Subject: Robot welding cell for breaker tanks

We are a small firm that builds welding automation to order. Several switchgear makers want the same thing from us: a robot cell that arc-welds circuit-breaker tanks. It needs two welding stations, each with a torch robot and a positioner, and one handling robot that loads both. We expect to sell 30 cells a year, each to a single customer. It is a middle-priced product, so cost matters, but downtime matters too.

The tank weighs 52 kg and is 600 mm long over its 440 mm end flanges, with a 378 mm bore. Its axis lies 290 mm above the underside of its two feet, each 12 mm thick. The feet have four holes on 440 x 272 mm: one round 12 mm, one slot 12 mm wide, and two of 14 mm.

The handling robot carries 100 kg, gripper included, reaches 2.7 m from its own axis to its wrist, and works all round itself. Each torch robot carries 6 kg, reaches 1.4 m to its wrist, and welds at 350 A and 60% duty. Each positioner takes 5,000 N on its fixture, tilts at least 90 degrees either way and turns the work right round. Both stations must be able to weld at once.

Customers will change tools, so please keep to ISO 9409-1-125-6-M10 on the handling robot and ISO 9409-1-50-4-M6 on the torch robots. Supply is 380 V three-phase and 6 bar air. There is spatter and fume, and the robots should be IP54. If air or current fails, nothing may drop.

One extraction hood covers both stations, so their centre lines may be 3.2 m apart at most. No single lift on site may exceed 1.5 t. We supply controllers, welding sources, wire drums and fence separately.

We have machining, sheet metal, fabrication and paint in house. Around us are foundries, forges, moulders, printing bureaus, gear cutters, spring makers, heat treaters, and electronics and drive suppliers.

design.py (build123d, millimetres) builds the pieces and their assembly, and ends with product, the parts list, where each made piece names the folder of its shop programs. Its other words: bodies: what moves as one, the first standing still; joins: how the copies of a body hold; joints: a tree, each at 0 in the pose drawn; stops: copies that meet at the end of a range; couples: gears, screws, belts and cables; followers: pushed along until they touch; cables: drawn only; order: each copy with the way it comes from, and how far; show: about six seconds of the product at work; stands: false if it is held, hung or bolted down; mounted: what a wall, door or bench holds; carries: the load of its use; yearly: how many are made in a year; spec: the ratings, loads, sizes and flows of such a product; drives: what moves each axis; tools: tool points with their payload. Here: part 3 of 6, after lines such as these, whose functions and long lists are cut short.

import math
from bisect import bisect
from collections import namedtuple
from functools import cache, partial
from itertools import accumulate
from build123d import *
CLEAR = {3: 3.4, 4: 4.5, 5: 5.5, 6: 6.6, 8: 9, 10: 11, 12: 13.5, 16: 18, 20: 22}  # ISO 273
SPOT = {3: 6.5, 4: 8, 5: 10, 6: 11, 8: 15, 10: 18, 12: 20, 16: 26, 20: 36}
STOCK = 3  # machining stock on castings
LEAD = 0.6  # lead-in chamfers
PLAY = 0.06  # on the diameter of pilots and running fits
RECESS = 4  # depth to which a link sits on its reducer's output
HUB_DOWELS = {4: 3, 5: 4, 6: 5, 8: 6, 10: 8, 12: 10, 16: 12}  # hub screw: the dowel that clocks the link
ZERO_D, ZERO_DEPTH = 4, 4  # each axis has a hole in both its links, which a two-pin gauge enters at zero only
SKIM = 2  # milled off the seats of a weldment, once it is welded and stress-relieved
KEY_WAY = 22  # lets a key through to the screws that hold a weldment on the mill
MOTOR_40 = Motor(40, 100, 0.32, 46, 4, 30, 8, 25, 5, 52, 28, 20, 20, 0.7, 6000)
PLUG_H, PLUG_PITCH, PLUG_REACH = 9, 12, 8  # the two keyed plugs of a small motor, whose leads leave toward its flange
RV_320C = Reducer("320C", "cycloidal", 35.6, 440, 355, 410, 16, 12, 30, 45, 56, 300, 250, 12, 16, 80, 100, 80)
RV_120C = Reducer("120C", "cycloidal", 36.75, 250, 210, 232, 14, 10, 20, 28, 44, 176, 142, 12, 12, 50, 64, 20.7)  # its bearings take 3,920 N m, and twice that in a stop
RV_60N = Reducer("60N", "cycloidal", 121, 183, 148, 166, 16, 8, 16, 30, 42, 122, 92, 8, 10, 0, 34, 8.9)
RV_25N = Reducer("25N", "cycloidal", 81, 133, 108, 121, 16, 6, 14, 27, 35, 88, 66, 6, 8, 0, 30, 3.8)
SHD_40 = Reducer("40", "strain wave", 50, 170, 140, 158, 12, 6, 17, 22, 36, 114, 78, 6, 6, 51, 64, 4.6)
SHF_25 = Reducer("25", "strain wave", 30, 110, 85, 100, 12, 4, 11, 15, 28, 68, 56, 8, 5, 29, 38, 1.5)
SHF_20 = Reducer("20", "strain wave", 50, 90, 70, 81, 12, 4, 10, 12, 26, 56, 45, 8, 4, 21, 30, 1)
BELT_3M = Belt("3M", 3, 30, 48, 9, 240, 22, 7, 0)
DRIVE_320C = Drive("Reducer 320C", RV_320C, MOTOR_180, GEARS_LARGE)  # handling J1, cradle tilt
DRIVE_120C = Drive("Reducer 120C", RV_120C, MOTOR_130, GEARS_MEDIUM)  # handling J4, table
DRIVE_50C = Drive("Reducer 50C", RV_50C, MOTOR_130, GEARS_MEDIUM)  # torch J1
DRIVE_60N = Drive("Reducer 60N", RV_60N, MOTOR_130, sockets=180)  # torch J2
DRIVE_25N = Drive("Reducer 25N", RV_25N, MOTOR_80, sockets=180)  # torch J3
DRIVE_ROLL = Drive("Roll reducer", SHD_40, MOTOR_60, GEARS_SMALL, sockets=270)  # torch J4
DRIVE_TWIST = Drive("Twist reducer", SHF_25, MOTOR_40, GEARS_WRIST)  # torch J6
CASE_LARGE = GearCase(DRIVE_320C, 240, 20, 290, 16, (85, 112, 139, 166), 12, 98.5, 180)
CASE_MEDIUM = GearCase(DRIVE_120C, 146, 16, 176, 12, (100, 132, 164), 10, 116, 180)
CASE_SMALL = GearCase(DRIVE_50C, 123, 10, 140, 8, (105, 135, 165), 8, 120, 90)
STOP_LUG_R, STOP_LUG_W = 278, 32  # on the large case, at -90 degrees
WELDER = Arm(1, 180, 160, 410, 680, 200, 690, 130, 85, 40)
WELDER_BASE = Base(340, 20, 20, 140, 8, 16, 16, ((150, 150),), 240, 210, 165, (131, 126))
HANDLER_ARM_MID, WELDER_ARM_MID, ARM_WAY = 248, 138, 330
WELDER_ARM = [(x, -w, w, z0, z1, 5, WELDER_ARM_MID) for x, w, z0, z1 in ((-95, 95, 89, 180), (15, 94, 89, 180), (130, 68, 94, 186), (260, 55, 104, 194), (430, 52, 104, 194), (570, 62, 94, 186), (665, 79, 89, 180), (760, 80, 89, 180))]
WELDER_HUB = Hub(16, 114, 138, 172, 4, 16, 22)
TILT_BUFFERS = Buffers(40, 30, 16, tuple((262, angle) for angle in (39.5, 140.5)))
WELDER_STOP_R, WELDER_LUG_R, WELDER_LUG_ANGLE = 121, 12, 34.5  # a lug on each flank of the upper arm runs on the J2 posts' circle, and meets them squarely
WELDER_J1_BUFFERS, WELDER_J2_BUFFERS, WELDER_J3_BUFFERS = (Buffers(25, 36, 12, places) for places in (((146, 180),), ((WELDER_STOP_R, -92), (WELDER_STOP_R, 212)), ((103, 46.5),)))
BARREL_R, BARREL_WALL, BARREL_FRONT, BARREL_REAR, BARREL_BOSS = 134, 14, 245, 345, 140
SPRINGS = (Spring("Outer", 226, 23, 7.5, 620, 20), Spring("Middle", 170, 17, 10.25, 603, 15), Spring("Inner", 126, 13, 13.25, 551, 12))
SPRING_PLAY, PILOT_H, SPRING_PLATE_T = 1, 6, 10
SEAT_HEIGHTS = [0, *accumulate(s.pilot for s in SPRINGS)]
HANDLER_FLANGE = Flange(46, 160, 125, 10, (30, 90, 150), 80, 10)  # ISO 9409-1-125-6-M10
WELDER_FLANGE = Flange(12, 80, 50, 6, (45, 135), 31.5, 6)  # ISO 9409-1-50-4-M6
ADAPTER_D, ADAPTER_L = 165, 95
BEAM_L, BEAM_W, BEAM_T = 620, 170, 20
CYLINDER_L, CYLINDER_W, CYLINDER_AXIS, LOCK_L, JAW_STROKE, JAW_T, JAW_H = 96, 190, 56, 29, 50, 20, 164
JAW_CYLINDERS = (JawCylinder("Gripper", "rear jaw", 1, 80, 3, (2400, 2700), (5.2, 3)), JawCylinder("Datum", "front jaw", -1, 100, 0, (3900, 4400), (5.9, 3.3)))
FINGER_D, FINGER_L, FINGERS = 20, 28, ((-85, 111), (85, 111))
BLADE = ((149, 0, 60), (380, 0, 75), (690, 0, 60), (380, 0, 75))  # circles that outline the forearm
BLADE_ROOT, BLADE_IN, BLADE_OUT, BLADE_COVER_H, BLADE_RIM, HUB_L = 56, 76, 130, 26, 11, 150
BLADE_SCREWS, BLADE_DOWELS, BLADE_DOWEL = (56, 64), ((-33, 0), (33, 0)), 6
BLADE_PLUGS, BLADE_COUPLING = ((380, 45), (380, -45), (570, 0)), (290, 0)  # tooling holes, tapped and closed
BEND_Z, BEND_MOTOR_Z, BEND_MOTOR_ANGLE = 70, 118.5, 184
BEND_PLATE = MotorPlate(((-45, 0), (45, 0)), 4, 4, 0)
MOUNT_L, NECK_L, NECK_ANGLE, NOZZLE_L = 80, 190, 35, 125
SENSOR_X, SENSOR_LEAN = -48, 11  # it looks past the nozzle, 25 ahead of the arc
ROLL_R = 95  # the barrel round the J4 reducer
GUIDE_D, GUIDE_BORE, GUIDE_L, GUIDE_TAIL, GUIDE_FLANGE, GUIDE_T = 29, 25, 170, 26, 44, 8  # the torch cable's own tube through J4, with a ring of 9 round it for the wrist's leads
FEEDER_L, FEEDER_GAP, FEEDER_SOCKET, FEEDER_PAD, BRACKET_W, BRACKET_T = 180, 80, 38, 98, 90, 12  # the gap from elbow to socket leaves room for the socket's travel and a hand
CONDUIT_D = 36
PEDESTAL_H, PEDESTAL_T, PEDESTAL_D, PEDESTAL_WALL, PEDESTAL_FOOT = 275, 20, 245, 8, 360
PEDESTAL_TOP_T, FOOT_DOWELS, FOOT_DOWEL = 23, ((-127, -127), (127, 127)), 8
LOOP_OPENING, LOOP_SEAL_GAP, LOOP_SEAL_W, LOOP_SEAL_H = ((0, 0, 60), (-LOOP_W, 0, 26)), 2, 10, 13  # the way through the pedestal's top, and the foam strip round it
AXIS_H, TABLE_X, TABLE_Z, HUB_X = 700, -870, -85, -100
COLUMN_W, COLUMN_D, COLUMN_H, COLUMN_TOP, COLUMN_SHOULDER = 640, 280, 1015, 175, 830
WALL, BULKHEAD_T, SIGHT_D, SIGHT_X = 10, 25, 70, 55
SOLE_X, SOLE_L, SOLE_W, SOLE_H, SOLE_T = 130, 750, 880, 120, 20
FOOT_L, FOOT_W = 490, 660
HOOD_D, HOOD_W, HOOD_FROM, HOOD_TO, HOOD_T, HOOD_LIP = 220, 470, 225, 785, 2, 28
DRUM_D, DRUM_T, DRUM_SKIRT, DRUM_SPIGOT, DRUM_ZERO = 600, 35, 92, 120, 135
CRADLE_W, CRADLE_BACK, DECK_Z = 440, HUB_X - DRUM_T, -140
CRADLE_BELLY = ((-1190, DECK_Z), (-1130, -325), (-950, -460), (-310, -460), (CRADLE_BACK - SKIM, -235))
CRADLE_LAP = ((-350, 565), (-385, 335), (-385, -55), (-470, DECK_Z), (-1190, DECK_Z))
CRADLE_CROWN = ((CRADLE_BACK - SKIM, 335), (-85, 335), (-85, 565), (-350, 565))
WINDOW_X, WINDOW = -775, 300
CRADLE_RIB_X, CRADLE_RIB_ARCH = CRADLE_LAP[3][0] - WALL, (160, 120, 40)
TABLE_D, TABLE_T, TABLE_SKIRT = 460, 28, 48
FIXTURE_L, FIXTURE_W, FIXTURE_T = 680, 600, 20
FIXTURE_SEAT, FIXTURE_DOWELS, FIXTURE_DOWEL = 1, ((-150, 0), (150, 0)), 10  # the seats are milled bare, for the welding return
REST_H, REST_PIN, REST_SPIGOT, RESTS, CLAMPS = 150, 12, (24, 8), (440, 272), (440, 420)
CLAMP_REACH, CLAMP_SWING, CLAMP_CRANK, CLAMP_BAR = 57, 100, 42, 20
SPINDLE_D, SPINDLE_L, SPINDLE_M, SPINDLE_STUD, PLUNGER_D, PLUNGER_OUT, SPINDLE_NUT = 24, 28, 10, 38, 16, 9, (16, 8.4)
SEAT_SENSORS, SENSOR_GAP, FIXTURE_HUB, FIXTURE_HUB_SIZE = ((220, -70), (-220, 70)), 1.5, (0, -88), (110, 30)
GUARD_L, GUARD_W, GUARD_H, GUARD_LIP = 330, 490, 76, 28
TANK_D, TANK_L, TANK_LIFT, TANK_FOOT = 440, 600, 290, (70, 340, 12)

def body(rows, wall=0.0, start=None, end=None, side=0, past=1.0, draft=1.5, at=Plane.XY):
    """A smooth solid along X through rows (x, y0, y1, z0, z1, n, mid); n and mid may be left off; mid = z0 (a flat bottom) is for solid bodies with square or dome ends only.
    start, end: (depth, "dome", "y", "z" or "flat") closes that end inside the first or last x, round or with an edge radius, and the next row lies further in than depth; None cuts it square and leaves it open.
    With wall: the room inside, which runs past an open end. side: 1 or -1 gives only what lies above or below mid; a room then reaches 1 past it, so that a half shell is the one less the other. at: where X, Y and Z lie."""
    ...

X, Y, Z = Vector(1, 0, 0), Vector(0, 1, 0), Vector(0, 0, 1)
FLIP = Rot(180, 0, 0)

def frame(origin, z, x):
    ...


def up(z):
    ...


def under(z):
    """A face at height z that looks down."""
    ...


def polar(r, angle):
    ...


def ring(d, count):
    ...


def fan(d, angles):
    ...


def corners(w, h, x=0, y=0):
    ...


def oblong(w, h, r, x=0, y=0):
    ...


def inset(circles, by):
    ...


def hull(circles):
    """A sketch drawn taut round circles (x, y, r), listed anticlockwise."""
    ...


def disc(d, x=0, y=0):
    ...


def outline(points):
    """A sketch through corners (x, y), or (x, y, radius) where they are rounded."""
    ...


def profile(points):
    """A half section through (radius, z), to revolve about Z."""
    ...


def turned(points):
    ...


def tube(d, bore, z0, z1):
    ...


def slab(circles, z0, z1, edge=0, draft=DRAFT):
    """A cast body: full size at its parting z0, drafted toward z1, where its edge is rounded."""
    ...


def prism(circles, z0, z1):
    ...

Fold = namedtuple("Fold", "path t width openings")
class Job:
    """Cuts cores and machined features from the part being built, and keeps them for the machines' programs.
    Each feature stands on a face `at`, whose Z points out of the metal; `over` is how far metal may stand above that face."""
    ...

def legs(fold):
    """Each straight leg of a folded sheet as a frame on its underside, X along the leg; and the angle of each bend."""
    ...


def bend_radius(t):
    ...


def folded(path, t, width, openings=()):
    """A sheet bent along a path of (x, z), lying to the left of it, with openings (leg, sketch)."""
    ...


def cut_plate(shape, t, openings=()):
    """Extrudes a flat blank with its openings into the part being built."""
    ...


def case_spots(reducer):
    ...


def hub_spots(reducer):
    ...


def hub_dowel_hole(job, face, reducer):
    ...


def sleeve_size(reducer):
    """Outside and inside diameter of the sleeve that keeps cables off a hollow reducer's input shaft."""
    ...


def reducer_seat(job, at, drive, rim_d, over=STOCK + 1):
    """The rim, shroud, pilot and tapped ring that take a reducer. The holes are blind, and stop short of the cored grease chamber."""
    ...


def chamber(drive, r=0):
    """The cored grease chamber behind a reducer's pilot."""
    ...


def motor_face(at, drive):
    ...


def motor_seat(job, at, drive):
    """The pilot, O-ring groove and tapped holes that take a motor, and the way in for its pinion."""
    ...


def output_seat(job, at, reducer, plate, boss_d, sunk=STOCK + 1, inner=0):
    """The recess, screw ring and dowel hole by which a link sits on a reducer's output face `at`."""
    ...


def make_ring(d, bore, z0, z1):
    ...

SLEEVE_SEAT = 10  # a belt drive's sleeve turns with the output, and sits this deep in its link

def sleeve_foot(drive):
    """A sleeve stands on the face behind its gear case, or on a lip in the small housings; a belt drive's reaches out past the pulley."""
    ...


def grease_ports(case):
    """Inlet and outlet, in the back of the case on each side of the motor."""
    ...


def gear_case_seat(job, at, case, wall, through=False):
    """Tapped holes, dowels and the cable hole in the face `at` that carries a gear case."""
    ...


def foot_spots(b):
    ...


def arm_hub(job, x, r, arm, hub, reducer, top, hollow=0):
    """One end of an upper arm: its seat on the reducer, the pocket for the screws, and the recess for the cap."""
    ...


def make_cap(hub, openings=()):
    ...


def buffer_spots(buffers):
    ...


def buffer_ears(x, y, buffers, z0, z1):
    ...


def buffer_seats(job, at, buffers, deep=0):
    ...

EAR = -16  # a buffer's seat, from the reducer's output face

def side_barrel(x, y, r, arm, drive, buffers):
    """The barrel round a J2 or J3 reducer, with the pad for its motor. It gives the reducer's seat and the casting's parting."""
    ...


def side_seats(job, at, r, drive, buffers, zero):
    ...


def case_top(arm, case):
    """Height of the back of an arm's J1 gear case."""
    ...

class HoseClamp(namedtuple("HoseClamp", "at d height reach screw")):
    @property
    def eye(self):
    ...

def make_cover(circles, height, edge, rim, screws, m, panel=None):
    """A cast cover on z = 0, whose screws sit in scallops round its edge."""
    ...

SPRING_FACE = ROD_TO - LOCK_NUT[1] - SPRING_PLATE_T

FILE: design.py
def spring_length(k):
    return round(SPRING_FACE - CRANK_TO_PIVOT + BARREL_FRONT - PILOT_H - 2 * SEAT_HEIGHTS[k], 2)


def make_spring(k):
    return make_ring(SPRINGS[k].d, SPRINGS[k].d - 2 * SPRINGS[k].wire, 0, spring_length(k))


def make_outer_spring():
    return make_spring(0)


def make_middle_spring():
    return make_spring(1)


def make_inner_spring():
    return make_spring(2)


# The gripper hangs from the flange along Z, with its beam along X.
def make_gripper_adapter():
    f, r = HANDLER_FLANGE, ADAPTER_D / 2
    spigot = (f.recess - PLAY) / 2
    form = [(31, -5), (spigot - LEAD, -5), (spigot, LEAD - 5), (spigot, 0), (r - 9, 0), (r - 8, 1), (r - 8, 55), (r, 63), (r, ADAPTER_L - 1), (r - 1, ADAPTER_L), (51, ADAPTER_L), (50, ADAPTER_L - 1), (50, 12), (30, 12), (30, -4)]
    with BuildPart() as adapter:
        revolve(profile(form), Axis.Z)
        job = Job(adapter, form)
        job.bolts("screws", up(ADAPTER_L), fan(f.circle, f.angles), f.screw, ADAPTER_L)
        job.reamed("pin", FLIP, [(f.circle / 2, 0)], f.pin - 0.02, f.pin)
        job.reamed("beam dowels", up(ADAPTER_L), BEAM_DOWELS, f.pin - 0.02, f.pin)
    return job.done()


CYLINDER_SCREWS, BOX_SCREWS = corners(70, 130), ((0, -55), (0, 55))
JAW_FACE, JAW_SCREWS = CYLINDER_L / 2 + LOCK_L + JAW_STROKE + 22, corners(80, 44)
CYLINDER_PORTS, PORT_H = (12 - CYLINDER_L / 2, CYLINDER_L / 2 - 12, (CYLINDER_L + LOCK_L) / 2), 22  # open, shut, lock release
BEAM_BOXES = (-275, -150, 150)  # tool junction, valves, sensor hub
BEAM_DOWELS = [polar(HANDLER_FLANGE.circle / 2, angle) for angle in (0, 180)]
CAMERA_X, CAMERA_L, CAMERA_H = -116, 60, 52  # it hangs under the beam and looks between the jaws


def cylinder_x(c):
    return TANK_L / 2 - c.spare + JAW_STROKE - JAW_FACE


def make_gripper_beam():
    f = HANDLER_FLANGE
    with BuildPart() as beam:
        cut_plate(hull(oblong(BEAM_L, BEAM_W, 15)), BEAM_T, [disc(70)])
        job = Job(beam)
        job.break_edges()
        job.bolts("flange screws", up(BEAM_T), fan(f.circle, f.angles), f.screw, BEAM_T)
        job.bolts("cylinders", up(BEAM_T), [(x + c.side * cylinder_x(c), y) for c in JAW_CYLINDERS for x, y in CYLINDER_SCREWS], 10, BEAM_T)
        job.taps("boxes", FLIP, [(x + at, 0.7 * y) for at in BEAM_BOXES for x, y in BOX_SCREWS], 6)
        job.taps("camera", Pos(CAMERA_X, 0, BEAM_T), [(x, 0.7 * y) for x, y in BOX_SCREWS], 6)
        job.reamed("dowels", FLIP, BEAM_DOWELS, f.pin, BEAM_T, through=True)
    return job.done()


def make_cylinder_body(c):
    """A guided cylinder, whose rods run along +X through the head that holds its rod lock. A pilot check valve is screwed into each of the two working ports."""
    axis, end = frame((0, 0, CYLINDER_AXIS), X, Y), CYLINDER_L / 2 + LOCK_L
    with BuildPart() as cylinder:
        extrude(hull(oblong(CYLINDER_L, CYLINDER_W, 5)), CYLINDER_AXIS + c.bore / 2 + 6)
        add(axis * prism(oblong(CYLINDER_W - 12, 70, 5), 0, end))
        add([frame((x, 0, CYLINDER_AXIS), -Y * c.side, X) * tube(d, 0, 0, CYLINDER_W / 2 + PORT_H) for x, d in zip(CYLINDER_PORTS, (22, 22, 14))])
        add([Pos(*p) * tube(10, 0, 0, 20) for p in CYLINDER_SCREWS], mode=Mode.SUBTRACT)
        add([axis * tube(c.bore, 0, -35, JAW_STROKE - 15), axis * tube(25.1, 0, 0, end), *(axis * Pos(y, 0) * tube(25.1, 0, -end, end) for y in (-68, 68))], mode=Mode.SUBTRACT)
    return cylinder.part


def make_cylinder_rods(c):
    with BuildPart() as rods:
        add([tube(c.bore - 0.1, 0, JAW_STROKE - 35, JAW_STROKE - 15), tube(25, 0, JAW_STROKE - 15, JAW_FACE), *(Pos(y, 0) * tube(25, 0, -5, JAW_FACE) for y in (-68, 68))])
        add(prism(oblong(180, 70, 5), JAW_FACE - 20, JAW_FACE))
        with Locations(JAW_SCREWS):
            Hole(5)
    return rods.part


def make_gripper_jaw():
    """Presses on the tank's end flange."""
    with BuildPart() as jaw:
        cut_plate(outline([(-70, -35, 8), (70, -35, 8), (110, JAW_H - 60, 8), (110, JAW_H - 35, 8), (60, JAW_H - 35, 8), (0, JAW_H - 70, 40), (-60, JAW_H - 35, 8), (-110, JAW_H - 35, 8), (-110, JAW_H - 60, 8)]), JAW_T)
        job = Job(jaw)
        job.bolts("screws", up(JAW_T), JAW_SCREWS, 10, JAW_T)
        job.bolts("fingers", up(JAW_T), FINGERS, 8, JAW_T)
    return job.done()


def make_jaw_finger():
    """Reaches into the tank's bore, so that the tank hangs on four fingers and not on friction."""
    r = FINGER_D / 2
    form = [(0, 0), (r - LEAD, 0), (r, LEAD), (r, FINGER_L - 8), (r - 4, FINGER_L), (0, FINGER_L)]
    with BuildPart() as finger:
        revolve(profile(form), Axis.Z)
        job = Job(finger, form)
        job.taps("screw", FLIP, [(0, 0)], 8, deep=2.2)
    return job.done()


def make_tool_box(length, height, ports):
    """A junction, camera, valve block or sensor hub on two lugs, with a row of ports or lenses on top."""
    with BuildPart() as box:
        extrude(hull(oblong(24, 92, 5)), 6)
        extrude(hull(oblong(length, 60, 6)), height)
        with Locations((0, 0, height)), GridLocations(length / ports, 1, ports, 1):
            Cylinder(7, 24)
        with Locations([(x, 0.7 * y) for x, y in BOX_SCREWS]):
            Hole(CLEAR[6] / 2)
    return box.part


# ---------------------------------------------------------------- torch arm
WELDER_FOOT = frame((0, case_top(WELDER, CASE_SMALL), 0), -Y, -X)
ROLL_SEAT = frame((WELDER.roll - SHD_40.out, WELDER.offset, 0), X, -Y)
ROLL_BACK = frame((ROLL_SEAT.position.X + DRIVE_ROLL.face, WELDER.offset, 0), -X, Z)
BRACKET_SEAT = Pos(ROLL_BACK.position.X + 26, WELDER.offset) * under(-FEEDER_PAD)
SOCKET_X = ROLL_BACK.position.X - FEEDER_GAP
FEEDER_AT = Pos(SOCKET_X - FEEDER_SOCKET - FEEDER_L / 2, WELDER.offset)
BRACKET_SCREWS, FEEDER_SCREWS, FEEDER_TERMINALS = corners(32, 72), corners(120, 36, 0, 14), ((10, 84, -16), (10, 84, 20))
GUIDE_SCREWS = [polar(GUIDE_FLANGE - 8, angle) for angle in (75, 140, 205)]
ELBOW_CLAMP = HoseClamp(ROLL_SEAT * Rot(0, 0, 210) * frame((ROLL_R, 0, -12), X, Y) * Rot(0, 0, -50), CONDUIT_D, 30, 0, 8)  # ahead of the upper arm's whole sweep
TURRET_CLAMP = ELBOW_CLAMP._replace(at=Rot(0, 0, -90) * frame((CASE_SMALL.r - 0.2, 0, (DRIVE_50C.face + DRIVE_50C.floor) / 2), X, Y) * Rot(0, 0, 30))
BEND_SEAT = under(BEND_Z + SHF_20.out)
BEND_MOTOR = Rot(0, 0, BEND_MOTOR_ANGLE) * Pos(BELT_3M.span, 0, BEND_MOTOR_Z)
TWIST_SEAT = frame((WELDER.hand - WELDER_FLANGE.t - SHF_25.out, 0, 0), X, -Z)
MOTOR_CAP_SCREWS, MOTOR_CAP_L = ((0, -32), (0, 32)), MOTOR_40.stator + MOTOR_40.brake + MOTOR_40.encoder + 6
CONDUIT_HOLES = (112, WELDER.upper - 108)
BLADE_COVER_SCREWS = [(x, side * y) for x, y in ((122, 46.5), (380, 69), (660, 55.3)) for side in (1, -1)]


def make_welder_shoulder():
    foot, r = WELDER_FOOT.position.Y, 107
    neck = [(WELDER.out, WELDER.up, 78), (42, foot + 20, 14), (100, foot + 20, 14)]
    sole = oblong(140, 34, 8, 42, foot + 11)
    with BuildPart() as shoulder:
        seat, parting = side_barrel(WELDER.out, WELDER.up, r, WELDER, DRIVE_60N, WELDER_J2_BUFFERS)
        add(slab(neck, parting, 68, 9))
        add(slab(sole, parting, 78, 3) + slab(sole, parting, -80, 3))
        job = Job(shoulder)
        side_seats(job, seat, r, DRIVE_60N, WELDER_J2_BUFFERS, 0)
        job.holes("tooling holes", Pos(WELDER.out, WELDER.up) * under(parting), [(x, -y) for x, y in buffer_spots(WELDER_J2_BUFFERS)], 8.5, WELDER.side + EAR + STOCK - parting)
        job.flat("foot", frame((42, foot, 0), -Y, X), 150, 164)
        gear_case_seat(job, WELDER_FOOT, CASE_SMALL, 30)
    return job.done()


def make_welder_upper_arm():
    ends, mid = dict(start=(95, "z"), end=(80, "z")), WELDER_ARM_MID
    with BuildPart() as arm:
        add(body(WELDER_ARM, **ends))
        add([slab([(x, 0, r)], mid - 15, WELDER.side - RECESS - STOCK) for x, r in ((0, 93), (WELDER.upper, 72))])
        lugs = [[(*p, WELDER_LUG_R)] for p in fan(2 * WELDER_STOP_R, [WELDER_LUG_ANGLE])]
        add([slab(lug, mid, WELDER.side, 3) + slab(lug, mid, mid + 8, 5) for lug in lugs])
        job = Job(arm)
        job.core(body([(x, -w, w, z0, z1, 4, mid) for x, w, z0, z1 in ((72, 62, 103, 170), (130, 57, 104, 174), (260, 46, 113, 178), (430, 43, 113, 178), (570, 52, 104, 174), (612, 56, 103, 170))]))
        job.core(slab([(175, 0, 17), (505, 0, 17)], 185, 215, draft=8))  # channel
        for x in CONDUIT_HOLES:
            job.core(slab([(x, 0, 27)], 160, 215, draft=3))  # cable way
        job.core(prism(oblong(36, 26, 6, 66), 104, 130))  # way for the earth lead
        arm_hub(job, 0, 92, WELDER, WELDER_HUB, RV_60N, 184)
        arm_hub(job, WELDER.upper, 71, WELDER, WELDER_HUB, RV_25N, 184)
    return job.done()


def make_welder_cap():
    return make_cap(WELDER_HUB)


def make_welder_elbow():
    seat, drive, x = up(WELDER.side - RV_25N.out), DRIVE_ROLL, ROLL_SEAT.position.X
    middle, length = x + (drive.rim + drive.face) / 2, drive.rim - drive.face + 2 * STOCK + 4
    ends = oblong(length, 300, 10, middle, WELDER.offset)
    lobe = oblong(length - 2, 90, 16, middle, WELDER.offset - drive.offset + 6)
    with BuildPart() as elbow:
        add((ROLL_SEAT * tube(2 * ROLL_R, 0, drive.face - 10, drive.rim + 10)) & (slab(ends, 0, 100) + slab(ends, 0, -100)))
        add(slab(oblong(58, BRACKET_W + 6, 8, BRACKET_SEAT.position.X, WELDER.offset), -40, -FEEDER_PAD - STOCK))
        add(slab([(0, 0, 80)], 0, WELDER.side - 3, 4) + slab([(0, 0, 80)], 0, -3, 2))
        add(slab([(0, 0, 66), (middle, WELDER.offset - 45, 36)], 0, 58, 14))
        add(slab(lobe, 0, 38, 8) + slab(lobe, 0, -38, 8))
        buffer_ears(0, 0, WELDER_J3_BUFFERS, 0, WELDER.side + EAR)
        job = Job(elbow)
        job.core(slab([(middle - 18, 88, 12), (middle + 18, 88, 12)], 0, 48, 6) + slab([(middle - 18, 88, 12), (middle + 18, 88, 12)], 0, -20))
        job.core(seat * chamber(DRIVE_25N, 68))
        job.core(ROLL_SEAT * chamber(drive, ROLL_R - 11))
        reducer_seat(job, seat, DRIVE_25N, 164)
        job.face("motor face", motor_face(seat, DRIVE_25N), 116, 5)
        motor_seat(job, seat, DRIVE_25N)
        job.zero_hole(seat * up(DRIVE_25N.rim - 8), 78, 180)
        job.zero_hole(ROLL_SEAT * up(drive.rim - 8), ROLL_R, 180)
        buffer_seats(job, up(WELDER.side + EAR), WELDER_J3_BUFFERS)
        reducer_seat(job, ROLL_SEAT, drive, 216, 16)
        job.face("back", ROLL_BACK, 216, STOCK + 3)
        motor_seat(job, ROLL_SEAT, drive)
        sleeve_seat(job, ROLL_SEAT, drive)
        job.taps("torch guide", ROLL_BACK, GUIDE_SCREWS, 5)
        job.flat("bracket pad", BRACKET_SEAT, 62, BRACKET_W + 10, STOCK + 1)
        job.taps("feeder bracket", BRACKET_SEAT, BRACKET_SCREWS, 6, deep=2.4)
        job.taps("hose clamp", ELBOW_CLAMP.at, [(0, 0)], ELBOW_CLAMP.screw, over=1, deep=1.3)
    return job.done()


def sleeve_seat(job, at, drive):
    d, bore = sleeve_size(drive.reducer)
    if bore > 40:
        job.bore("cable way", at * under(drive.face), bore, drive.floor - drive.face + 1, through=True)
    else:
        job.holes("cable way", at * up(drive.floor), [(0, 0)], bore, drive.floor - drive.face + STOCK)
    job.bore("sleeve seat", at * up(drive.floor), d, drive.floor - sleeve_foot(drive), 1, fit=True)


def make_torch_guide():
    """Drawn on the back of the elbow. The torch cable slides inside it; the wrist's leads enter by the gap in its flange, and wind round its outside as J4 turns."""
    r, hole = GUIDE_D / 2, GUIDE_BORE / 2
    with BuildPart() as guide:
        revolve(profile([(hole, -GUIDE_L, 0.8), (r, -GUIDE_L, 0.8), (r, GUIDE_TAIL - 8), (r + 3, GUIDE_TAIL), (hole + 3, GUIDE_TAIL), (hole, GUIDE_TAIL - 8, 10)]), Axis.Z)
        with BuildSketch():
            Circle(GUIDE_FLANGE)
            add(outline([(0, 0), polar(80, 60), (-80, 80), (-80, -28), (10, -28)]), mode=Mode.INTERSECT)
            Circle(r - 1, mode=Mode.SUBTRACT)
        extrude(amount=GUIDE_T)
        with Locations(GUIDE_SCREWS):
            Hole(CLEAR[5] / 2)
    return guide.part


def make_feeder_bracket():
    """Drawn on its pad on the far side of the elbow, from which it reaches back to the wire feeder."""
    spots = [(x + FEEDER_AT.position.X - BRACKET_SEAT.position.X, -y) for x, y in FEEDER_SCREWS]
    rear, front = min(spots)[0] - 15, 26
    with BuildPart() as bracket:
        cut_plate(hull(oblong(front - rear, BRACKET_W + 4, 8, (front + rear) / 2)), BRACKET_T)
        job = Job(bracket)
        job.break_edges()
        job.bolts("screws", up(BRACKET_T), [*BRACKET_SCREWS, *spots], 6, BRACKET_T)
    return job.done()


def make_wire_feeder():
    """The wire runs along X. The hand nut on its socket holds the torch cable's pin, which is no thicker than the cable and draws out forward through J4."""
    half, nose = FEEDER_L / 2, FEEDER_L / 2 + FEEDER_SOCKET
    with BuildPart() as feeder:
        add(prism(oblong(FEEDER_L, 90, 12, 0, 27), -68, 44))
        fillet(feeder.faces().sort_by(Axis.Z)[-1].edges(), 8)
        add(prism(oblong(144, 58, 8, 0, 14), -FEEDER_PAD, -68))  # insulating foot
        add(frame((0, 0, 0), X, Y) * turned([(0, -half - 20), (8, -half - 20), (8, 0), (17, 0), (17, nose - 22), (21, nose - 22), (21, nose, 2), (0, nose)]))
        add([frame(p, -X, Y) * prism([(0, 0, 12), (-12, 0, 12)], 0, 40) for p in FEEDER_TERMINALS])
        add([Pos(*p, -FEEDER_PAD) * tube(6, 0, 0, 14) for p in FEEDER_SCREWS], mode=Mode.SUBTRACT)
    return feeder.part


BLADE_PAD = frame((BLADE_ROOT, 0, BLADE[0][0] - WELDER.roll), X, Z)


def make_forearm_hub():
    """Sits on the J4 reducer, lets the torch cable through, and carries the forearm on its +X side."""
    with BuildPart() as hub:
        revolve(profile([(0, -RECESS - STOCK), (ROLL_R, -RECESS - STOCK), (ROLL_R - 0.5, 10, 6), (80, 24, 20), (70, HUB_L, 12), (0, HUB_L)]), Axis.Z)
        extrude(profile([(-100, 42), (-10, 70, 110), (42, HUB_L + 12), (-100, HUB_L + 12)]), 90, both=True, mode=Mode.SUBTRACT)
        job = Job(hub)
        job.core(turned([(0, -30), (23, -30), (25, -RECESS - STOCK), (25, 14, 4), (48, 14, 2), (44, HUB_L + 22), (0, HUB_L + 22)]))
        output_seat(job, Pos(), SHD_40, 12, 2 * ROLL_R + 4)
        job.flat("pad", BLADE_PAD, 128, 124, 26)
        job.taps("forearm screws", BLADE_PAD, corners(BLADE_SCREWS[0], BLADE_SCREWS[1]), 8, 32)
        job.holes("cable way", BLADE_PAD, [(0, 0)], 24, 14)
        job.reamed("dowels", BLADE_PAD, BLADE_DOWELS, BLADE_DOWEL - 0.02, BLADE_DOWEL)
        job.zero_hole(up(2), ROLL_R - 0.5, -90)
    return job.done()


def make_welder_forearm():
    """One blade, with the J5 belt in a bay under its cover and the J5 motor in a pod that ends short of the torch cable's plane."""
    wrist, r, top, floor = Pos(WELDER.fore, 0), SHF_20, BLADE_OUT + STOCK, BLADE_IN + 8
    motor, root = wrist * BEND_MOTOR, Pos(BLADE[0][0], 0)
    pod = (motor.position.X, motor.position.Y)
    seat = wrist * BEND_SEAT * under(r.flange)
    with BuildPart() as forearm:
        add(slab(BLADE, top, BLADE_IN + 2, 9))
        add([slab([(*pod, 43)], floor, 12, 10), root * slab([(0, 0, 57.5)], floor + 6, BLADE_ROOT - STOCK), wrist * slab([(0, 0, 47)], floor, BLADE_IN)])
        job = Job(forearm)
        bosses = [wrist * slab([(0, 0, 56)], BLADE_IN, seat.position.Z + STOCK), *(motor * Pos(*p) * slab([(0, 0, 10)], -40, 2) for p in BEND_PLATE.slots)]
        bay = inset(BLADE, BLADE_RIM)
        job.core(slab(bay, top, floor, 3) - bosses + slab(bay, top, top + 22) + slab([(*pod, 37)], floor + 4, 16, 5) + root * slab([(0, 0, 43)], floor + 4, BLADE_ROOT + 16, 3))
        job.flat("rim", Pos((BLADE[0][0] + WELDER.fore) / 2, 0, BLADE_OUT), WELDER.fore + 4, 154, STOCK + 1)
        job.taps("cover screws", up(BLADE_OUT), BLADE_COVER_SCREWS, 4, deep=2.4)
        job.face("reducer flange", seat, r.d + 2)
        job.bore("reducer pilot", seat, r.pilot, 11, 1, fit=True, through=True)
        job.taps("reducer screws", seat, case_spots(r), r.screw, 10)
        for p in BEND_PLATE.slots:
            job.face("motor plate boss", motor * Pos(*p), 22)
        job.taps("motor plate", motor, BEND_PLATE.slots, BEND_PLATE.screw)
        job.face("pad", root * under(BLADE_ROOT), 118)
        job.reamed("dowels", root * under(BLADE_ROOT), BLADE_DOWELS, BLADE_DOWEL, BLADE_DOWEL + 1)
        job.bolts("hub screws", root * up(BLADE_ROOT + 14), corners(*BLADE_SCREWS), 8, 14 + STOCK, BLADE_OUT - BLADE_ROOT - 14)
        job.holes("cable way", root * up(BLADE_ROOT + 16), [(0, 0)], 24, 16 + STOCK)
        job.taps("tooling holes", up(floor), [*BLADE_PLUGS, BLADE_COUPLING], 8, 6)
        job.zero_hole(wrist * up(floor + 6), BLADE[2][2] - 1, 90)
    return job.done()


def make_forearm_cover():
    return make_cover(BLADE, BLADE_COVER_H, 12, 5, BLADE_COVER_SCREWS, 4)


def make_welder_knuckle():
    """The hollow J6 barrel, with a lobe for its motor and an ear that sits on the J5 reducer."""
    drive = DRIVE_TWIST
    parting = drive.face + STOCK
    lobe = [(0, 0, 63), (drive.offset + 16, -24, 14), (drive.offset + 16, 24, 14)]
    ear = oblong(24, 80, 5, 3 - BEND_Z)
    reach = -TWIST_SEAT.position.X - 45
    with BuildPart() as knuckle:
        add(TWIST_SEAT * (slab(lobe, parting, -4, 6) + slab([(0, 0, 62.5)], parting, drive.rim + STOCK, draft=1)))
        add(TWIST_SEAT * slab(oblong(46, 76, 9, drive.offset), parting, parting - 2 * STOCK))
        add((TWIST_SEAT * (slab(ear, parting, reach) + slab(ear, parting, -12, 3))) & prism([(0, 0, 35), (70, 0, 52)], 0, BEND_Z + 30))
        job = Job(knuckle)
        job.core(TWIST_SEAT * chamber(drive))
        reducer_seat(job, TWIST_SEAT, drive, 128)
        job.flat("motor face", motor_face(TWIST_SEAT, drive), 50, 80, STOCK + 1)
        motor_seat(job, TWIST_SEAT, drive)
        job.taps("motor cap", motor_face(TWIST_SEAT, drive), MOTOR_CAP_SCREWS, 4)
        sleeve_seat(job, TWIST_SEAT, drive)
        job.flat("ear", Pos(22, 0, BEND_Z + RECESS), 124, 84, 6)
        job.bore("hub recess", up(BEND_Z + RECESS), SHF_20.hub, RECESS, 1, fit=True)
        job.taps("hub screws", up(BEND_Z), hub_spots(SHF_20), SHF_20.hub_screw, 15)
        job.bore("lead sleeve", up(BEND_Z), sleeve_size(SHF_20)[0], SLEEVE_SEAT, 1, fit=True)
        job.holes("lead way", up(BEND_Z), [(0, 0)], sleeve_size(SHF_20)[1], 16)
        hub_dowel_hole(job, up(BEND_Z), SHF_20)
        job.zero_hole(up(BEND_Z - 6), 36, 90)
        job.zero_hole(TWIST_SEAT * up(-8), 62, 90)
    return job.done()


def make_motor_cap():
    m, length = MOTOR_40, MOTOR_CAP_L
    with BuildPart() as cap:
        extrude(hull(oblong(m.frame + 7, m.frame + 7, 7)), length)
        fillet(cap.faces().sort_by(Axis.Z)[-1].edges(), 6)
        extrude(hull([(*p, 6) for p in MOTOR_CAP_SCREWS]), 4)
        extrude(hull(oblong(m.frame + 2, m.frame + 2, 4.5)), length - 3.5, mode=Mode.SUBTRACT)
        extrude(outline(corners(10, 2 * PLUG_PITCH + 2, m.frame / 2)), m.stator + m.brake + 15, mode=Mode.SUBTRACT)  # the motor's plugs stand out here
        with Locations(list(MOTOR_CAP_SCREWS)):
            Hole(CLEAR[4] / 2)
    return cap.part


def neck_key(room=0.0):
    return Solid.make_box(4 + room, 5 + room, 14 + 10 * room, Plane((8, -(5 + room) / 2, MOUNT_L - 14 - 10 * room)))


def make_collision_mount():
    """The torch cable ends in its rotary connection; its nose has a keyway and a thread for the neck."""
    f, spigot = WELDER_FLANGE, (WELDER_FLANGE.recess - PLAY) / 2
    with BuildPart() as mount:
        revolve(profile([(12, -3), (spigot, -3), (spigot, 0), (35, 0), (35, 10), (37, 12), (37, 44), (26, 60), (16, 62), (16, MOUNT_L), (9, MOUNT_L), (9, 30), (12, 30)]), Axis.Z)
        add([Pos(*p) * turned([(0, 0), (CLEAR[f.screw] / 2, 0), (CLEAR[f.screw] / 2, 11), (SPOT[f.screw] / 2, 11), (SPOT[f.screw] / 2, MOUNT_L), (0, MOUNT_L)]) for p in fan(f.circle, f.angles)], mode=Mode.SUBTRACT)
        add([Pos(f.circle / 2, 0) * tube(f.pin + 0.02, 0, 0, f.pin + 1), neck_key(0.02)], mode=Mode.SUBTRACT)
    return mount.part


def make_neck_nut():
    with BuildPart() as nut:
        revolve(profile([(16, MOUNT_L - 14), (19, MOUNT_L - 14), (19, MOUNT_L + 8), (11.2, MOUNT_L + 8), (11.2, MOUNT_L + 4), (16, MOUNT_L + 4)]), Axis.Z)
    return nut.part


NOZZLE_AT = up(MOUNT_L + NECK_L) * Pos(80, 0) * Rot(0, NECK_ANGLE, 0) * Pos(-80, 0)


def make_torch_neck():
    with BuildPart() as neck:
        revolve(profile([(4, MOUNT_L - 20), (8.98, MOUNT_L - 20), (8.98, MOUNT_L), (15, MOUNT_L), (15, MOUNT_L + 4), (11, MOUNT_L + 4), (11, MOUNT_L + 10), (16, MOUNT_L + 10), (16, MOUNT_L + 70), (10, MOUNT_L + 85), (10, MOUNT_L + NECK_L), (4, MOUNT_L + NECK_L)]), Axis.Z)
        revolve(up(MOUNT_L + NECK_L) * (disc(20) - disc(8)), Axis((80, 0, MOUNT_L + NECK_L), Y), NECK_ANGLE)
        add(neck_key())
        add(NOZZLE_AT * turned([(4, 0), (10, 0), (10, 60), (4, 64), (4, NOZZLE_L - 6), (2.5, NOZZLE_L), (0.7, NOZZLE_L), (0.7, 56), (4, 52)]))  # diffuser and contact tip
    return neck.part


def make_gas_nozzle():
    with BuildPart() as nozzle:
        revolve(profile([(10, 40), (13, 40), (13, NOZZLE_L - 25), (9.5, NOZZLE_L), (8, NOZZLE_L), (10, NOZZLE_L - 25)]), Axis.Z)
    return nozzle.part


BOX_CLAMP, SENSOR_CLAMP = frame((-27, 8, MOUNT_L + 21), Y, -X), frame((20, 8, 18), Y, X)  # where the screws of the two collars bear


def clamp_ears(at):
    """Slits a collar, and gives it two ears for an M4 screw."""
    add(at * prism(oblong(18, 12, 2, -3), -16, 0))
    add([at * prism(oblong(26, 24, 1, -5), -8.75, -7.25), at * tube(CLEAR[4], 0, -8, 0), at * tube(4, 0, -16, -8), at * tube(SPOT[4], 0, 0, 20)], mode=Mode.SUBTRACT)


def make_sensor_box():
    """The seam sensor's electronics, on a collar round the root of the torch."""
    with BuildPart() as box:
        add(prism([(0, 0, 23), (62, 0, 16)], MOUNT_L + 12, MOUNT_L + 30))
        add(prism(oblong(44, 40, 6, 70), MOUNT_L - 25, MOUNT_L + 60))
        clamp_ears(BOX_CLAMP)
        Hole(16)
    return box.part


SENSOR_AT = Pos(SENSOR_X, 0, 20) * Rot(0, SENSOR_LEAN, 0)


def make_seam_sensor():
    """A laser seam tracker on a collar behind the nozzle."""
    with BuildPart() as sensor:
        add(prism([(0, 0, 16), (SENSOR_X, 0, 12)], 10, 26))
        add(SENSOR_AT * prism(oblong(34, 36, 5), -36, 38))
        clamp_ears(SENSOR_CLAMP)
        Hole(10)
    return sensor.part


PEDESTAL_ANCHORS = corners(PEDESTAL_FOOT - 60, PEDESTAL_FOOT - 60)


def make_pedestal_foot():
    with BuildPart() as plate:
        cut_plate(hull(oblong(PEDESTAL_FOOT, PEDESTAL_FOOT, 20)), PEDESTAL_T)
        job = Job(plate)
        job.break_edges()
        job.bolts("anchors", up(PEDESTAL_T), PEDESTAL_ANCHORS, 20, PEDESTAL_T)
    return job.done()


def make_pedestal_top():
    size, top = WELDER_BASE.foot + 6, up(PEDESTAL_TOP_T)
    with BuildPart() as plate:
        cut_plate(hull(oblong(size, size, 20)), PEDESTAL_TOP_T + SKIM, [hull(LOOP_OPENING)])
        job = Job(plate)
        job.flat("seat", top, size + 4, size + 4, SKIM + 1)
        job.break_edges()
        job.taps("arm", top, foot_spots(WELDER_BASE), WELDER_BASE.bolt, PEDESTAL_TOP_T)
        job.reamed("dowels", top, FOOT_DOWELS, FOOT_DOWEL - 0.02, FOOT_DOWEL)
    return job.done()


def make_pedestal_tube():
    return make_ring(PEDESTAL_D, PEDESTAL_D - 2 * PEDESTAL_WALL, 0, PEDESTAL_H - PEDESTAL_T - PEDESTAL_TOP_T)


def make_flat(shape, t, openings=(), dressed=False):
    with BuildPart() as plate:
        cut_plate(shape, t, openings)
        job = Job(plate)
        if dressed:
            job.break_edges()
    return job.done()


def make_dressed_sheet(sheet, fold):
    with BuildPart() as dressed:
        add(sheet.part)
        job = Job(dressed, fold)
        job.break_edges()
    return job.done()


def make_pedestal_gusset():
    return make_flat(outline([(0, 0), (52, 0), (52, 15), (12, 170), (0, 170)]), WALL)


DUCT_L, DUCT_W, DUCT_H, DUCT_AT = 440, 250, 28, (-315, -130)


def make_floor_duct():
    """Covers the cable pit behind a pedestal."""
    sheet, fold = folded([(-DUCT_W / 2, 0), (-DUCT_W / 2, DUCT_H), (DUCT_W / 2, DUCT_H), (DUCT_W / 2, 0)], 3, DUCT_L, [(1, hull(oblong(140, 150, 30, DUCT_W / 2, 105)))])
    return make_dressed_sheet(sheet, fold)


# ---------------------------------------------------------------- positioner: sole and column
SOLE_ANCHORS, SOLE_JACKS = corners(SOLE_L - 80, SOLE_W - 80), corners(SOLE_L - 80, SOLE_W - 200)
COLUMN_BOLTS = [*corners(FOOT_L - 90, 440), *corners(FOOT_L - 90, 140)]
RIB_H, RIB_Y, WEB_X = SOLE_H - 2 * SOLE_T, 290, 140
COLUMN_FOOT = SOLE_H + SOLE_T

INNER_W, CRADLE_INNER = COLUMN_W - 2 * WALL, CRADLE_W - 2 * WALL
BULKHEAD_X = HUB_X + RV_320C.out - DRIVE_320C.face - SKIM
SHELF_Z = TABLE_Z - RV_120C.out + DRIVE_120C.face + SKIM
HOOD_SCREWS = [(z, side * (HOOD_W / 2 + HOOD_LIP - 10)) for z in (-255, 0, 255) for side in (1, -1)]
HOOD_Z = (HOOD_FROM + HOOD_TO) / 2
PANEL_SCREWS = corners(170, 270)


def make_sole_plate():
    with BuildPart() as plate:
        cut_plate(hull(oblong(SOLE_L, SOLE_W, 15)), SOLE_T, [hull(oblong(200, 480, 30)), *(disc(CLEAR[20], *p) for p in SOLE_ANCHORS)])
        job = Job(plate)
        job.break_edges()
        job.taps("levelling screws", up(SOLE_T), SOLE_JACKS, 20, SOLE_T)
    return job.done()


def make_sole_rib():
    low, high = SOLE_L / 2 - 15, FOOT_L / 2
    return make_flat(outline([(-low, 0), (low, 0), (low, 12), (high, RIB_H), (-high, RIB_H), (-low, 12)]), 15, [hull(oblong(70, 40, 10))], dressed=True)


def make_sole_web():
    return make_flat(outline(corners(2 * RIB_Y - 15, RIB_H, 0, RIB_H / 2)), 15)


def make_sole_gusset():
    reach = SOLE_W / 2 - RIB_Y - 22
    return make_flat(outline([(0, 0), (reach, 0), (reach, 12), (30, RIB_H), (0, RIB_H)]), 15)


def make_sole_top():
    with BuildPart() as plate:
        cut_plate(hull(oblong(FOOT_L, FOOT_W, 10)), SOLE_T, [hull(oblong(200, 480, 30))])
        job = Job(plate)
        job.break_edges()
        job.taps("column", up(SOLE_T), COLUMN_BOLTS, 16, SOLE_T)
    return job.done()


def make_column_foot():
    with BuildPart() as plate:
        cut_plate(hull(oblong(FOOT_L, FOOT_W, 10)), SOLE_T, [hull(oblong(160, 480, 30, 10))])
        job = Job(plate)
        job.break_edges()
        job.bolts("sole", up(SOLE_T), COLUMN_BOLTS, 16, SOLE_T)
    return job.done()


CABLE_HOLE, CABLE_HOLE_D, COLUMN_EARTH = (125, 245), 100, (230, 150)


COLUMN_LUG = frame((BULKHEAD_X + BULKHEAD_T, -COLUMN_EARTH[1], AXIS_H - COLUMN_EARTH[0]), X, -Z)


def make_column_side():
    """With a lifting eye in the gusset at each end of its foot."""
    a, b, z = SOLE_X - FOOT_L / 2 + 10, SOLE_X + FOOT_L / 2 - 5, COLUMN_FOOT
    shape = outline([(a, z), (b, z), (b, z + 20), (COLUMN_D, z + 150), (COLUMN_D, COLUMN_SHOULDER, 25), (COLUMN_TOP, COLUMN_H, 25), (0, COLUMN_H), (0, z + 150), (a, z + 20)])
    return make_flat(shape, WALL, [disc(CABLE_HOLE_D, *CABLE_HOLE), disc(28, -48, z + 40), disc(28, COLUMN_D + 42, z + 40)], dressed=True)


def make_column_front():
    with BuildPart() as front:
        cut_plate(outline(corners(COLUMN_H - WALL - COLUMN_FOOT, INNER_W, AXIS_H - (COLUMN_H - WALL + COLUMN_FOOT) / 2)), WALL, [disc(530) + [hull(oblong(STOP_LUG_W + 18, 60, 8, 0, 24 - STOP_LUG_R)), *(hull([(0, 0, KEY_WAY / 2), (*p, KEY_WAY / 2)]) for p in hold_downs(CASE_LARGE))]])
        job = Job(front)
        job.holes("zero hole", up(WALL), [polar(DRUM_D / 2 + 12, DRUM_ZERO)], ZERO_D, ZERO_DEPTH, False, full=ZERO_DEPTH)
    return job.done()


def make_column_roof():
    """Top, sloped shoulder and back in one, with the opening that the hood covers."""
    path = [(COLUMN_D, COLUMN_FOOT), (COLUMN_D, COLUMN_SHOULDER), (COLUMN_TOP, COLUMN_H), (0, COLUMN_H)]
    sheet, fold = folded(path, WALL, INNER_W, [(0, hull(oblong(500, 420, 30, HOOD_Z - COLUMN_FOOT))), (2, disc(SIGHT_D, COLUMN_TOP - SIGHT_X)), (2, disc(30, COLUMN_TOP / 2, -200))])
    with BuildPart() as roof:
        add(sheet.part)
        job = Job(roof, fold)
        job.break_edges()
        job.taps("hood", frame((COLUMN_D, 0, HOOD_Z), X, Z), HOOD_SCREWS, 6, WALL)
    return job.done()


def make_sight_plug():
    r = SIGHT_D / 2
    with BuildPart() as plug:
        revolve(profile([(0, 5), (r + 9, 5, 3), (r + 9, 0), (r, 0), (r, -WALL), (r + 2, -WALL), (r - 1, -WALL - 4), (r - 4, -WALL - 4), (r - 4, 2), (0, 2)]), Axis.Z)
    return plug.part


def hold_downs(case):
    """Where a case plate is screwed down on the mill; the plate in front of it has a way for the key at each."""
    return ring(2 * case.r + 86, 4)


def make_case_plate(case, shape, t):
    """A plate that carries a gear case, with a window for its motor. Its seat is milled and drilled after welding, through the opening that the case goes in by."""
    size, lobe = case.drive.motor.frame + 6, round(0.8 * case.drive.offset)
    with BuildPart() as plate:
        cut_plate(shape, t, [hull(oblong(size + 36, size, 10, case.drive.offset + 18)) + hull([(0, 0, sleeve_size(case.drive.reducer)[1] / 2), (size / 2, 0, 12)]), *(disc(26, *p) for p in grease_ports(case))])
        job = Job(plate)
        if case is CASE_LARGE:
            job.taps("earth", up(t), [COLUMN_EARTH], 6, t)
        seat = up(t - SKIM)
        job.holes("tooling holes", up(t), hold_downs(case), 8.5, t)
        job.bore("seat", up(t), 2 * case.r + 8, SKIM, 1)
        job.bore("seat of the lobe", Pos(lobe, 0, t), 2 * math.ceil(math.hypot(case.drive.offset - lobe + size / 2, size / 2) - 3), SKIM, 1)
        job.taps("case screws", seat, fan(case.circle, case.angles), case.screw, t - SKIM)
        job.reamed("dowels", seat, fan(case.circle, [case.dowel_angle]), case.dowel - 0.02, case.dowel)
    return job.done()


def make_column_bulkhead():
    return make_case_plate(CASE_LARGE, outline(corners(600, INNER_W, 40)), BULKHEAD_T)


def make_hood():
    w, lip = HOOD_W / 2, HOOD_W / 2 + HOOD_LIP
    holes = [(0, disc(CLEAR[6], 10, z)) for z, y in HOOD_SCREWS if y > 0] + [(4, disc(CLEAR[6], HOOD_LIP - 10, z)) for z, y in HOOD_SCREWS if y > 0]
    sheet, fold = folded([(-lip, 0), (-w, 0), (-w, HOOD_D), (w, HOOD_D), (w, 0), (lip, 0)], HOOD_T, HOOD_TO - HOOD_FROM, holes)
    return make_dressed_sheet(sheet, fold)


def make_hood_end():
    w = HOOD_W / 2
    return make_flat(outline([(-w, 4), (w, 4), (w, HOOD_D, HOOD_T), (-w, HOOD_D, HOOD_T)]), HOOD_T)


# ---------------------------------------------------------------- positioner: cradle, table and fixture
CRADLE_DOWEL = [(RV_320C.hub_circle / 2, 0)], HUB_DOWELS[RV_320C.hub_screw]


def make_faceplate(reducer, d, t, skirt, wall, lean, sunk, spigot):
    """A cast disc on a reducer's output, with a skirt that shields the gear case; its inside leans in toward the disc."""
    r, boss = d / 2, reducer.hub / 2 + 14
    with BuildPart() as plate:
        add(slab([(0, 0, r)], -skirt, t + STOCK, 5))
        if spigot:
            add(slab([(0, 0, DRUM_SPIGOT / 2 + STOCK)], t, t + spigot))
        job = Job(plate)
        inner, outer = TRACK_R - TRACK_W / 2, TRACK_R + TRACK_W / 2
        track = [(outer + 3, t - 16), (outer, TRACK_Z - STOCK), (inner, TRACK_Z - STOCK), (inner - 3, t - 16)] if sunk else []
        pads = [slab([(*p, 32)], t, -STOCK, 3) for p in buffer_spots(TILT_BUFFERS) if spigot]
        job.core(turned([(0, -skirt - 20), (r - wall - 1, -skirt - 20), (r - wall, -skirt), (r - wall - lean, t - 16, 6), *track, (boss + 6, t - 16, 5), (boss, -RECESS - STOCK), (0, -RECESS - STOCK)]) - pads)
        job.bore("face", up(t), d + 4, 0, STOCK + spigot + 1, inner=DRUM_SPIGOT - PLAY if spigot else reducer.bore - 6)
        output_seat(job, Pos(), reducer, t - sunk, 2 * boss + 6, sunk and sunk + 1, inner=reducer.bore - 6)
        job.holes("cable way", up(t + STOCK + spigot), [(0, 0)], reducer.bore - 2, t + spigot + RECESS + 2 * STOCK)
        if sunk:
            job.bore("brush track", under(TRACK_Z), 2 * outer + 8, 0, inner=2 * inner - 8)
            job.taps("fixture", up(t), ring(d - 160, 6), 12, 16)
            job.reamed("fixture dowels", up(t), FIXTURE_DOWELS, FIXTURE_DOWEL - 0.02, FIXTURE_DOWEL)
        else:
            job.taps("buffers", FLIP, [(x, -y) for x, y in buffer_spots(TILT_BUFFERS)], TILT_BUFFERS.screw, over=STOCK + 1, deep=1.7, spot=TILT_BUFFERS.d + 2)
            job.reamed("cradle dowel", up(t), CRADLE_DOWEL[0], CRADLE_DOWEL[1] - 0.02, CRADLE_DOWEL[1])
        job.zero_hole(up(10 - skirt), r, DRUM_ZERO if spigot else 0)
    return job.done()


def make_cradle_drum():
    return make_faceplate(RV_320C, DRUM_D, DRUM_T, DRUM_SKIRT, 8, 4, 0, 5)


def make_table():
    return make_faceplate(RV_120C, TABLE_D, TABLE_T, TABLE_SKIRT, 10, 3, 13, 0)


def make_cradle_side():
    bend = bend_radius(WALL)
    belly, lap, crown = CRADLE_BELLY, CRADLE_LAP, CRADLE_CROWN
    return make_flat(outline([belly[0], *((*p, bend + WALL) for p in belly[1:-1]), belly[-1], crown[0], lap[1], (*lap[2], bend), (*lap[3], bend)]), WALL, dressed=True)


def make_weight_cheek():
    return make_flat(outline([CRADLE_LAP[1], *CRADLE_CROWN[1:]]), WALL, dressed=True)


def shortened(path, start, end):
    """The path with so much cut from its ends, where other plates meet it."""
    toward = lambda a, b, by: tuple(p + (q - p) * by / math.dist(a, b) for p, q in zip(a, b))
    return [toward(path[0], path[1], start), *path[1:-1], toward(path[-1], path[-2], end)]


BELLY = Fold(shortened(CRADLE_BELLY, 14, 0), WALL, CRADLE_INNER, ())
PANEL_FACE = legs(BELLY)[0][3] * Pos(math.dist(*CRADLE_BELLY[-2:]) / 2, 0) * FLIP
EARTH_FACE = legs(BELLY)[0][1] * Pos(150, -10) * FLIP


def make_cradle_belly():
    """The faceted underside, with the window to the table's motor."""
    sheet, fold = folded(*BELLY[:3], [(2, hull(oblong(WINDOW, WINDOW, 15, WINDOW_X - CRADLE_BELLY[2][0])))])
    with BuildPart() as belly:
        add(sheet.part)
        job = Job(belly, fold)
        job.break_edges()
        job.taps("blanking screws", PANEL_FACE, PANEL_SCREWS, 6, WALL)
        job.taps("socket", EARTH_FACE, [(0, 0)], 32, WALL)
    return job.done()


LID_FACE = frame((CRADLE_LAP[1][0], 0, 0), -X, Z)
TRACK_R, TRACK_W, TRACK_Z, RETURN_Y = 185, 30, TABLE_T - 18, 84  # the brush's bare track under the table
BRUSH_AT, BRUSH_SCREWS = (TABLE_X - TRACK_R, 0, CRADLE_LAP[3][1]), ((0, -40), (0, 40))


def make_cradle_deck():
    """The top of the arm, round the table's gear case."""
    length = CRADLE_LAP[3][0] - CRADLE_LAP[4][0]
    opening = hull([(TABLE_X, 0, CASE_MEDIUM.r + 14), (TABLE_X + 178, -55, 26), (TABLE_X + 178, 55, 26)])
    with BuildPart() as deck:
        cut_plate(outline(corners(length, CRADLE_INNER, CRADLE_LAP[3][0] - length / 2)), WALL, [opening, disc(30, BRUSH_AT[0], RETURN_Y - 2), *(disc(KEY_WAY, TABLE_X + x, y) for x, y in hold_downs(CASE_MEDIUM))])
        job = Job(deck)
        job.break_edges()
        job.taps("brush", Pos(*BRUSH_AT[:2], WALL), BRUSH_SCREWS, 6, WALL)
        job.taps("hatch", up(WALL), [(HATCH_PATH[0][0] + 20, y) for y in HATCH_Y], 6, WALL)
        job.holes("zero hole", up(WALL), [(TABLE_X + TABLE_D / 2 + 12, 0)], ZERO_D, ZERO_DEPTH, False, full=ZERO_DEPTH)
    return job.done()


def make_cradle_rib():
    """Closes the arm's box where the deck ends, and takes the tilted load from the deck into sides and belly. The cables pass under its arch."""
    half, high, (wide, arch, r) = CRADLE_INNER / 2, DECK_Z - CRADLE_BELLY[3][1] - 2 * WALL, CRADLE_RIB_ARCH
    right = [(wide / 2, arch, r), (wide / 2, 0), (half, 0), (half, high)]
    return make_flat(outline([*right, *((-x, *rest) for x, *rest in right[::-1])]), WALL, dressed=True)


HATCH_PATH = [(CRADLE_LAP[3][0] - 45, CRADLE_LAP[3][1]), CRADLE_LAP[3], CRADLE_LAP[2], (CRADLE_LAP[2][0], 215)]
HATCH_Y = (-170, 170)


def make_cradle_breast():
    """The inner face of the upright, above the hatch."""
    sheet, fold = folded([*shortened(CRADLE_LAP[:2], 12, 0), (CRADLE_LAP[1][0], 170)], WALL, CRADLE_INNER)
    with BuildPart() as breast:
        add(sheet.part)
        job = Job(breast, fold)
        job.taps("hatch", LID_FACE, [(195, y) for y in HATCH_Y], 6, WALL)
    return job.done()


def make_cradle_hatch():
    """Closes the crook of the cradle, through which the hub's screws are driven."""
    reach = math.dist(*HATCH_PATH[-2:]) - 20
    sheet, fold = folded(HATCH_PATH, 3, CRADLE_INNER - 2, [(leg, disc(CLEAR[6], x, y)) for leg, x in ((0, 20), (2, reach)) for y in HATCH_Y])
    return make_dressed_sheet(sheet, fold)


def make_cradle_back():
    low, high = CRADLE_BELLY[-1][1] + 8, CRADLE_CROWN[0][1]
    with BuildPart() as back:
        cut_plate(outline(corners(high - low, CRADLE_INNER, -(high + low) / 2)), BULKHEAD_T, [disc(DRUM_SPIGOT - 2 * STOCK)])
        job = Job(back)
        job.flat("seat", Pos(-(high + low) / 2, 0) * under(SKIM), high - low + 4, CRADLE_W, SKIM + 1)
        job.bore("pilot", under(SKIM), DRUM_SPIGOT, 8, 1, fit=True)
        job.reamed("dowel", under(SKIM), *CRADLE_DOWEL, CRADLE_DOWEL[1] + 1)
        job.bolts("hub screws", under(SKIM), hub_spots(RV_320C), RV_320C.hub_screw, BULKHEAD_T - SKIM)
    return job.done()


WEIGHT_T = 140


def make_counterweight():
    return make_flat(outline(corners(CRADLE_CROWN[2][1] - CRADLE_CROWN[1][1] - WALL, CRADLE_INNER)), WEIGHT_T)


def make_cradle_crown():
    return make_flat(outline(corners(CRADLE_CROWN[2][0] - CRADLE_CROWN[3][0], CRADLE_INNER)), WALL, dressed=True)


def make_brush_holder():
    """A sprung copper-graphite brush, 25 x 50, that takes the welding return from the table."""
    with BuildPart() as holder:
        extrude(hull([(*p, 9) for p in BRUSH_SCREWS]), 6)
        extrude(hull(oblong(35, 60, 3)), 54)
        extrude(hull(oblong(25, 50, 1)), TABLE_Z + TRACK_Z - BRUSH_AT[2])
        with Locations(list(BRUSH_SCREWS)):
            Hole(CLEAR[6] / 2)
    return holder.part


CLAMP_BODY, CLAMP_SCREWS, CLAMP_SOCKET = 64, corners(84, 44), (0, -42, 62)
GUARD_SCREWS = corners(GUARD_L - 60, GUARD_W + 2 * GUARD_LIP - 20)


def make_fixture_plate():
    a, b, c = FIXTURE_L / 2, FIXTURE_W / 2, 55
    with BuildPart() as plate:
        cut_plate(outline([(a, b - 90), (a - c, b), (c - a, b), (-a, b - 90), (-a, 90 - b), (c - a, -b), (a - c, -b), (a, 90 - b)]), FIXTURE_T, [disc(60)])
        job = Job(plate)
        job.break_edges()
        job.bore("table seat", FLIP, TABLE_D + 4, FIXTURE_SEAT, 1)
        for p in corners(*RESTS):
            job.bore("rest seat", Pos(*p, FIXTURE_T), 54, FIXTURE_SEAT, 1)
            job.bore("rest pilot", Pos(*p, FIXTURE_T - FIXTURE_SEAT), REST_SPIGOT[0], REST_SPIGOT[1] + 0.5, 1, fit=True)
        job.reamed("dowels", under(FIXTURE_SEAT), FIXTURE_DOWELS, FIXTURE_DOWEL, FIXTURE_DOWEL + 1)
        job.bolts("table and rests", up(FIXTURE_T), [*ring(TABLE_D - 160, 6), *corners(*RESTS)], 12, FIXTURE_T)
        job.taps("clamps", up(FIXTURE_T), [(x + u, y + v) for x, y in corners(*CLAMPS) for u, v in CLAMP_SCREWS], 8, FIXTURE_T)
        job.taps("seat sensors", up(FIXTURE_T), SEAT_SENSORS, 12, FIXTURE_T)
        job.taps("hub and guard", up(FIXTURE_T), [*((FIXTURE_HUB[0] + x, FIXTURE_HUB[1] + 0.7 * y) for x, y in BOX_SCREWS), *GUARD_SCREWS], 6, FIXTURE_T)
    return job.done()


def make_rest():
    """The cone of its pin finds a foot's hole from 4 mm off."""
    pin, pilot, foot = REST_PIN / 2 - 0.05, (REST_SPIGOT[0] - PLAY) / 2, -FIXTURE_SEAT - REST_SPIGOT[1]
    form = [(0, foot), (pilot - LEAD, foot), (pilot, foot + LEAD), (pilot, -FIXTURE_SEAT), (24, -FIXTURE_SEAT), (25, 1 - FIXTURE_SEAT), (25, REST_H - 30), (18, REST_H - 20), (18, REST_H - 1), (17, REST_H), (pin, REST_H), (pin, REST_H + 8), (2, REST_H + 18), (0, REST_H + 18)]
    with BuildPart() as rest:
        revolve(profile(form), Axis.Z)
        job = Job(rest, form)
        job.taps("screw", under(foot), [(0, 0)], 12)
    return job.done()


CLAMP_PIVOT = frame((0, 0, REST_H + TANK_FOOT[2] + CLAMP_BAR / 2), -X, -Y)
SPINDLE_AT = frame((CLAMP_REACH, -CLAMP_BAR / 2, 0), Y, X)


def make_swing_clamp():
    """Its cylinder works a toggle in the forked head, which locks past centre when the arm is shut."""
    with BuildPart() as clamp:
        extrude(hull(oblong(102, CLAMP_BODY, 8)), 12)
        extrude(hull(oblong(CLAMP_BODY, CLAMP_BODY, 9)), REST_H - 45)
        extrude(hull(oblong(48, 52, 4)), CLAMP_PIVOT.position.Z + 18)
        add(Pos(CLAMP_SOCKET) * prism(oblong(44, 18, 3, 0, 4), -8, 36))  # sensors for open and locked
        add([CLAMP_PIVOT * prism(oblong(80, 44, 2), -10.2, 10.2), CLAMP_PIVOT * tube(16 + PLAY, 0, -30, 30)], mode=Mode.SUBTRACT)
        with Locations(list(CLAMP_SCREWS)):
            Hole(CLEAR[8] / 2)
    return clamp.part


def make_swing_clamp_arm():
    """Cranked, to stand over its spindle."""
    half, tip = CLAMP_BAR / 2, CLAMP_REACH + 12
    with BuildPart() as arm:
        extrude(outline([(-14, -half, 4), (16, -half, 4), (34, CLAMP_CRANK - half, 4), (tip, CLAMP_CRANK - half, 2), (tip, CLAMP_CRANK + half, 2), (18, CLAMP_CRANK + half, 8), (-14, half, 4)]), half, both=True)
        add(tube(16, 0, -24, 24))
        add(SPINDLE_AT * tube(SPINDLE_M, 0, CLAMP_CRANK, CLAMP_CRANK + CLAMP_BAR), mode=Mode.SUBTRACT)
    return arm.part


def make_clamp_spindle():
    """Drawn from the work's face up: the pot of its disc springs, and the stud that sets their squeeze."""
    top = PLUNGER_OUT + SPINDLE_L
    with BuildPart() as spindle:
        add([tube(SPINDLE_D, 0, PLUNGER_OUT, top), tube(SPINDLE_M, 0, top, top + SPINDLE_STUD)])
        add(make_clamp_plunger(), mode=Mode.SUBTRACT)
        with BuildSketch(Plane.XY.offset(top + SPINDLE_STUD)):
            RegularPolygon(SPINDLE_M / 4, 6, major_radius=False)
        extrude(amount=-SPINDLE_M / 2, mode=Mode.SUBTRACT)
    return spindle.part


def make_clamp_plunger():
    with BuildPart() as plunger:
        revolve(profile([(0, 0), (PLUNGER_D / 2, 0, 2), (PLUNGER_D / 2, 2 * PLUNGER_OUT), (0, 2 * PLUNGER_OUT)]), Axis.Z)
    return plunger.part


def make_seat_sensor():
    """Stands on its own post, under one of the tank's feet."""
    with BuildPart() as sensor:
        with BuildSketch():
            RegularPolygon(12, 6, major_radius=False, rotation=30)
        extrude(amount=REST_H - 40)
        add([tube(12, 0, -16, 0), tube(18, 0, 0, REST_H - SENSOR_GAP)])
    return sensor.part
